Hello,

We build rinsing conveyors for bottling lines. Each drive shaft carries several sprockets, and every sprocket needs a stop beside its hub so that it stays where the fitter puts it. Please design us a shaft collar for this job. We need 5,000 a year.

The shafts are ground 304 stainless, 2.125 in (53.975 mm) in diameter, +0/-0.002 in, without flats or keyways at these places. They are soft and we reuse them, so the collar must not mark them. Fitters shift the collars a few times a year, always with the shaft out of the machine and its ends free. They wipe the shaft clean first.

The sprocket hub is 76 mm across and pushes with 2 kN in normal running. The collar must not creep at three times that. Its face against the hub should run true within 0.1 mm. There is 25 mm of free length along the shaft, and everything that turns must stay inside a 100 mm circle. Shafts are lifted out by hand with all their collars on, so keep each one under 0.5 kg. Speed is 300 rpm at most.

The machines are rinsed with fresh water and neutral detergent, with no salt or bleach, and run between 5 and 80 °C. Our fitters carry inch hex keys and a torque wrench that goes to 25 N m.

We would like to pay no more than about 25 dollars each, complete. Your usual kind of workshop should suit: presses, saws, lathes, machining centres, grinding and welding in house, with foundries, forges, heat treaters, platers and fastener stockists to call on.

Regards,
Conveyor purchasing

The designer's answer:

**What 6 kN asks of a plain, soft shaft**

The shaft has no shoulder, flat or groove, so friction alone must hold the thrust. Three times 2 kN is 6 kN. For clean stainless on stainless I take a friction of 0.15 at worst and 0.2 as usual. The shaft is annealed and must stay unmarked, so the grip has to be spread out.

**Point grip or all-round grip**

The cheapest collar is a solid ring with a set screw. Friction acts under the point and on the bore opposite, so 6 kN needs 6 / (2 × 0.15) = 20 kN on the screw. On the 6.35 mm dog point of a 3/8 in screw that is about 630 MPa, which dents annealed 304. A second screw halves the figure but still bears on points.

A ring that closes round the shaft avoids this. A tension T round the ring presses on the shaft with 2πT in total, so each kilonewton of tension works about six times over.

**One ring with a slit, or two halves**

Two halves could be fitted in the middle of a shaft and would balance better. They also need two screws, two head seats and two threads. The shaft ends are free whenever a collar is moved, so the first advantage buys nothing here. As for balance, the cuts in a one-piece ring remove about 30 g near the screw and the screw puts back 14 g. At 300 rpm the remaining 16 g, 35 mm out, pulls with about 0.6 N. The price aim settles it: one ring, one slit, one screw. The wall opposite the slit is the hinge.

**Closing the play**

The bore is 53.975 mm, +0.076/-0, so it is never smaller than the shaft. With the smallest shaft in the largest bore the play is 0.127 mm, and the slit must close by π × 0.127 = 0.4 mm before the ring grips all round. With the stretch under load I allow 0.5 mm. A 2.5 mm slit then keeps 2 mm open. The jaws must not touch, because they would then take the load off the shaft.

The ring is 82.55 mm outside and 19.05 mm wide, with a wall of 14.3 mm. Bending it through 0.4 mm takes F = δEI / (3πR³) = 0.4 × 193,000 × 4,630 / (9.42 × 34.1³), about 1 kN. The bending stress at the hinge is then about 100 MPa, against a yield of about 230 MPa for annealed bar.

**The screw that fits the wall**

The shaft needs 6 / (2π × 0.15) = 6.4 kN of ring tension, and closing takes 1 kN, so the screw must never pull less than 7.4 kN. Dry stainless threads scatter by about a fifth, which makes about 9 kN the lowest sensible nominal tension.

A 1/4-28 screw has 23.5 mm² of stress area. At 9 kN it sees 383 MPa in tension and about 550 MPa with the torsion of tightening, above the 450 MPa or so at which a stainless screw yields. A 3/8 in screw has a head 14.3 mm across, as wide as the whole wall. The 5/16-24 UNF lies between them, with a head of 11.9 mm and a 1/4 in socket that suits the fitters' keys.

I set the torque at 22.6 N m, within their wrench. Dry, that gives 22.6 / (0.26 × 7.94 mm) = 11 kN, and 9 to 12.8 kN as friction varies.

**Letting the head stand out**

The screw's axis lies 34.9 mm from the shaft's axis, and its head seats 10 mm above the middle of the slit. The head's corner stands 3 mm out of the rim and sweeps 88.7 mm, which the 100 mm circle allows. A rim large enough to bury it would make a plain ring of about 590 g, over the limit. Filling the 25 mm of free length would bring the ring to about 570 g.

The seat is a flat 13 mm counterbore that breaks out through the rim. At 19.05 mm of width it leaves 3 mm of metal on each side. The rim cuts off a little of the seat, and 45.7 mm² remain under the head: at most 12.8 kN / 45.7 = 280 MPa, against roughly 345 MPa that such a seat bears. An 8.9 mm countersink clears the fillet under the head.

**Thread in the lower jaw**

The shank passes freely through an 8.5 mm hole in the upper jaw, so its whole tension crosses the slit. The lower jaw is tapped right through and gives 12.2 mm of closed thread before the hole breaks out of the rim. At 12.8 kN the shear over half the pitch cylinder is 12,800 / (π × 7.25 × 12.2 / 2) = 92 MPa, against a shear yield of about 133 MPa. With only one diameter of thread it would be 142 MPa.

A 1 in screw fills this thread and ends near the rim. A 3/4 in screw would reach only 6.7 mm of it.

**303 bar, turned and then slit**

Fresh water and neutral detergent need stainless, but not the more costly 316. Type 303 cuts freely, which serves the price, and its sulphur lessens galling against the stainless screw. It also expands like the 304 shaft, so the grip changes little between 5 and 80 °C. Passivating adds no thickness to bore or thread.

At 5,000 a year I turn the ring from 85 mm bar. A casting would save metal, but the bore, faces, seat, thread and slit would still need cutting. The bar is annealed and peeled, because drawn bar holds stress that would spring the bore when the ring is slit.

The bore and the working face are cut in one chucking, which makes them square to each other. A groove 0.8 mm wide and 0.3 mm deep, cut in the same chucking, marks that face for the fitter. The second chucking faces the back.

The mill then cuts the counterbore first, since a drill would wander on the curved rim. The clearance hole, countersink and thread follow on the same axis. The clearance hole runs 0.3 mm into the lower jaw and ends in a cone, so the saw meets no thread and the screw finds its start. The slit comes last, while the ring is still rigid for everything before it. Tumbling and passivating finish the part.

**Bought screw and assembly**

The screw is a stock 18-8 stainless socket head cap screw, 5/16-24 × 1 in. After the collar is cleared of chips, the clean, dry screw goes down the counterbore, across the slit and into the lower jaw by hand, without closing the ring. On the machine the collar slides on with its grooved face to the hub and is tightened slowly.

**Check against the brief**

- **Thrust, 2 kN running and 6 kN without creep:** 2 kN met by calculation; 6 kN not yet assured. With even tension round the ring, the worst dry case is 2π × 0.15 × (9 − 1) = 7.5 kN and the usual case is 2π × 0.2 × (11 − 1), about 12.5 kN. But friction round the bore during tightening lowers the tension toward the hinge, which could bring the worst case down to about 6 kN, and rinse water in the joint could lower it further. That leaves no margin, so before release the clamp needs more pull: a stronger screw with a controlled lubricant, and the seat, thread and ring worked out again to suit.
- **Shaft fit:** met, 0 to 0.127 mm of play; the tightest pair is size for size.
- **No marks on the shaft:** to be tested. The grip is spread round the bore.
- **Face true within 0.1 mm:** to be tested. I ask the shop for 0.05 mm.
- **Length 25 mm:** met, 19.05 mm.
- **Circle 100 mm:** met, 88.7 mm over the seated head.
- **Mass 0.5 kg:** met, 445 g with the screw.
- **300 rpm:** met, with about 0.6 N of unbalance.
- **Water, detergent, 5 to 80 °C:** to be tested for staining in the wet gap round the shaft, where 303 is weaker than 304. Salt or bleach would pit it.
- **Tools:** met, one 1/4 in key and 22.6 N m.
- **Price, 25 dollars:** not costed. The single screw, free-cutting bar, stock cutters and lack of plating serve it.

The tightest point is the screw. At 12.8 kN its combined stress is about 456 MPa, over the 450 MPa or so at which it yields. This stays open until a screw of higher proven yield replaces it. The present screw must also stay dry: oil on the thread at the same torque would pull 17 to 20 kN and dent the seat. Tightening it dry a few times a year is still to be tested for galling. Oil on the shaft costs grip too. At a friction of 0.1 the worst case falls to 5 kN or less, below the target. An oily shaft must therefore be degreased, not only wiped, and I have still to ask whether the fitters can do that.

The collar is most stressed beside the counterbore, where I estimate 140 MPa as usual and up to 194 MPa, still to be tested. Tightened with no shaft in it, the ring takes a permanent set. The head that stands out must run behind the machine's guard.

design.py (build123d, millimetres) builds the pieces and their assembly, and ends with product, the parts list, where each made piece names the folder of its shop programs. Its other words: bodies: what moves as one, the first standing still; joints: a tree, each at 0 in the pose drawn; holds_by: the pair that keeps a setting, or hand, or load; followers: pushed along until they touch; order: each copy with the way it comes from, and how far; show: about six seconds of the product at work; stands: false if it is held, hung or bolted down; comes_out: pulls right out; part_of: the larger machine; limbs: a latch, tab or flap that bends as part of its piece; yearly: how many are made in a year; spec: the ratings, loads, sizes and flows of such a product.

FILE: design.py
"""One-piece clamp shaft collar, stainless steel, for a 2-1/8 in shaft."""
from math import degrees

from build123d import *


# Collar: axis along Y, grooved face toward -Y, slit toward +X
BORE = 2.125 * IN  # takes 2-1/8 in shafting; +0.003/-0 in
OUTSIDE = 3.25 * IN
WIDTH = 0.75 * IN
RIM_CHAMFER = 0.8
BORE_CHAMFER = 0.5
MID_WALL = (BORE + OUTSIDE) / 4
GROOVE_WIDTH = 0.8  # marks the face that is square to the bore
GROOVE_DEPTH = 0.3  # to a flat floor
SLIT = 2.5
SCREW_OFFSET = 1.375 * IN
SEAT_HEIGHT = 10
COUNTERBORE = 13
CLEARANCE_HOLE = 8.5
COUNTERSINK = 8.9  # clears the fillet under the head, 8.81 at most to ASME B18.3
LEAD_IN = 0.3  # the clearance hole runs on into the lower jaw, so the thread starts clear of the slit
DRILL_POINT = 140  # degrees, the cone that leads the screw into the thread
THREAD_START = SLIT / 2 + LEAD_IN

# Socket head cap screw, 5/16-24 UNF, ASME B18.3
THREAD = 5 / 16 * IN
PITCH = IN / 24
SCREW_LENGTH = 1 * IN
TIP_CHAMFER = 0.7
HEAD = 1.5 * THREAD
HEAD_HEIGHT = THREAD
HEAD_CHAMFER = 0.8
HEAD_FILLET = 0.4
SOCKET = 0.25 * IN  # takes a 1/4 in hex key
SOCKET_DEPTH = 4.5
SOCKET_MOUTH = 8.4
KNURL_COUNT = 60
KNURL_DEPTH = 0.15
KNURL_START = 1

# Clamping
BACKED_OFF = 5 * PITCH
SCREW_TURNED = -15
CLOSING = 0.5  # the slit narrows so far on the smallest shaft at full torque


def make_collar():
    with BuildPart() as collar:
        with BuildSketch() as section:
            with Locations((MID_WALL, 0)):
                Rectangle((OUTSIDE - BORE) / 2, WIDTH)
            chamfer(section.vertices().group_by(Axis.X)[-1], RIM_CHAMFER)
            chamfer(section.vertices().group_by(Axis.X)[0], BORE_CHAMFER)
            with Locations((MID_WALL, -WIDTH / 2)):
                Rectangle(GROOVE_WIDTH, GROOVE_DEPTH, align=(Align.CENTER, Align.MIN), mode=Mode.SUBTRACT)
        revolve(axis=Axis.Y)

        # Upper jaw: head seat and clearance hole
        with BuildSketch(Plane.XY.offset(SEAT_HEIGHT)), Locations((SCREW_OFFSET, 0)):
            Circle(COUNTERBORE / 2)
        extrude(amount=OUTSIDE / 2, mode=Mode.SUBTRACT)
        with Locations((SCREW_OFFSET, 0, SEAT_HEIGHT)):
            CounterSinkHole(CLEARANCE_HOLE / 2, COUNTERSINK / 2, SEAT_HEIGHT, counter_sink_angle=90)

        # Lower jaw: lead-in, then tapped through, 5/16-24 UNF-2B
        with Locations((SCREW_OFFSET, 0, -THREAD_START)):
            CounterSinkHole(THREAD / 2, CLEARANCE_HOLE / 2, OUTSIDE / 2, counter_sink_angle=DRILL_POINT)

        # Slit
        with Locations((OUTSIDE / 2, 0, 0)):
            Box(OUTSIDE, 2 * WIDTH, SLIT, mode=Mode.SUBTRACT)
    return collar.part


def make_screw():
    with BuildPart() as screw:
        with BuildSketch():
            Circle(HEAD / 2)
        extrude(amount=HEAD_HEIGHT)
        chamfer(screw.edges().sort_by(Axis.Z)[-1], HEAD_CHAMFER)
        with BuildSketch():
            Circle(THREAD / 2)
        extrude(amount=-SCREW_LENGTH)
        chamfer(screw.edges().sort_by(Axis.Z)[0], TIP_CHAMFER)
        fillet(screw.edges().filter_by(Plane.XY).filter_by_position(Axis.Z, 0, 0).sort_by(SortBy.RADIUS)[0], HEAD_FILLET)

        # Hexagon socket with a countersunk mouth
        with BuildSketch(Plane.XY.offset(HEAD_HEIGHT)):
            RegularPolygon(SOCKET / 2, 6, major_radius=False)
        extrude(amount=-SOCKET_DEPTH, mode=Mode.SUBTRACT)
        with Locations((0, 0, HEAD_HEIGHT)):
            CounterSinkHole(SOCKET / 4, SOCKET_MOUTH / 2, SOCKET_DEPTH, counter_sink_angle=120)

        # Straight knurl
        with BuildSketch(Plane.XY.offset(KNURL_START)):
            with PolarLocations(HEAD / 2, KNURL_COUNT):
                RegularPolygon(KNURL_DEPTH, 4)
        extrude(amount=HEAD_HEIGHT, mode=Mode.SUBTRACT)
    return screw.part


AXIS_HEIGHT = OUTSIDE / 2
SCREW_AT = (SCREW_OFFSET, 0, AXIS_HEIGHT + SEAT_HEIGHT + BACKED_OFF)

if __name__ == "__main__":
    assembly = Compound(children=[
        Location((0, 0, AXIS_HEIGHT)) * make_collar(),  # Collar-1
        Location(SCREW_AT, (0, 0, SCREW_TURNED)) * make_screw(),  # Clamp screw-1
    ])

UNSCREWED = -360 * (SCREW_LENGTH - BACKED_OFF - SEAT_HEIGHT - THREAD_START) / PITCH
SEATED = 360 * BACKED_OFF / PITCH
TIGHT = SEATED + 360 * CLOSING / PITCH
JAW_SWING = degrees(CLOSING / (MID_WALL + SCREW_OFFSET))

product = {
    "name": "One-piece clamp shaft collar, 2-1/8 in bore",
    "yearly": 5000,
    "part_of": "machine shaft",
    "stands": False,
    "pieces": {
        # Annealed and peeled bar to ASTM A582: it has no drawing stress to spring the bore when the ring is slit
        "Collar": {"folder": "collar", "material": "stainless steel 303", "finish": "stainless steel"},
        "Clamp screw": {"bought": "socket head cap screw 5/16-24 x 1, ASME B18.3, 18-8 stainless",
                        "material": "stainless steel 304", "finish": "stainless steel", "grams": 14,
                        "threads": [{"male": True, "d": THREAD, "pitch": PITCH, "from": [0, 0, 0], "to": [0, 0, -SCREW_LENGTH]}]},
    },
    "bodies": {"collar": ["Collar-1"], "screw": ["Clamp screw-1"]},
    # From the last thread to full torque, where the shaft stops the closing
    "joints": [{"name": "tighten", "type": "screw", "on": "collar", "moves": "screw", "at": SCREW_AT, "axis": [0, 0, -1],
                "pitch": PITCH, "range": [UNSCREWED, TIGHT], "comes_out": True, "holds_by": ["Clamp screw-1", "Collar-1"]}],
    "limbs": [{"name": "jaw", "of": "Collar-1", "box": [[-OUTSIDE, -WIDTH, 0], [OUTSIDE, WIDTH, OUTSIDE]],
               "at": [-MID_WALL, 0, AXIS_HEIGHT], "axis": [0, 1, 0], "range": [0, JAW_SWING]}],
    "followers": [{"joint": "jaw", "between": ["jaw", "Clamp screw-1"], "toward": -1}],
    # The screw is turned into its thread, not pushed
    "order": [{"put": ["Collar-1"]}, {"put": ["Clamp screw-1"], "from": [0, 0, 1], "travel": 50}],
    "show": [{"move": {"tighten": SEATED}, "seconds": 2}, {"move": {"tighten": TIGHT}, "seconds": 1.5},
             {"move": {"tighten": SEATED}, "seconds": 1}, {"move": {"tighten": 0}, "seconds": 1.5}],
    # The torque, 200 in lb, is for the dry screw: oil or anti-seize on it would overload screw and seat.
    # The thrust is the most that it holds when tight on a dry shaft, spread over the grooved face
    "spec": {"size": [OUTSIDE, WIDTH, OUTSIDE], "grams": 445,
             "loads": [{"joint": "tighten", "newton_metres": 22.6}, {"on": "Collar-1", "newtons": 12500, "way": [0, 1, 0]}],
             "mates": [["Collar-1", "plain bore 2 1/8 in"]]},
}
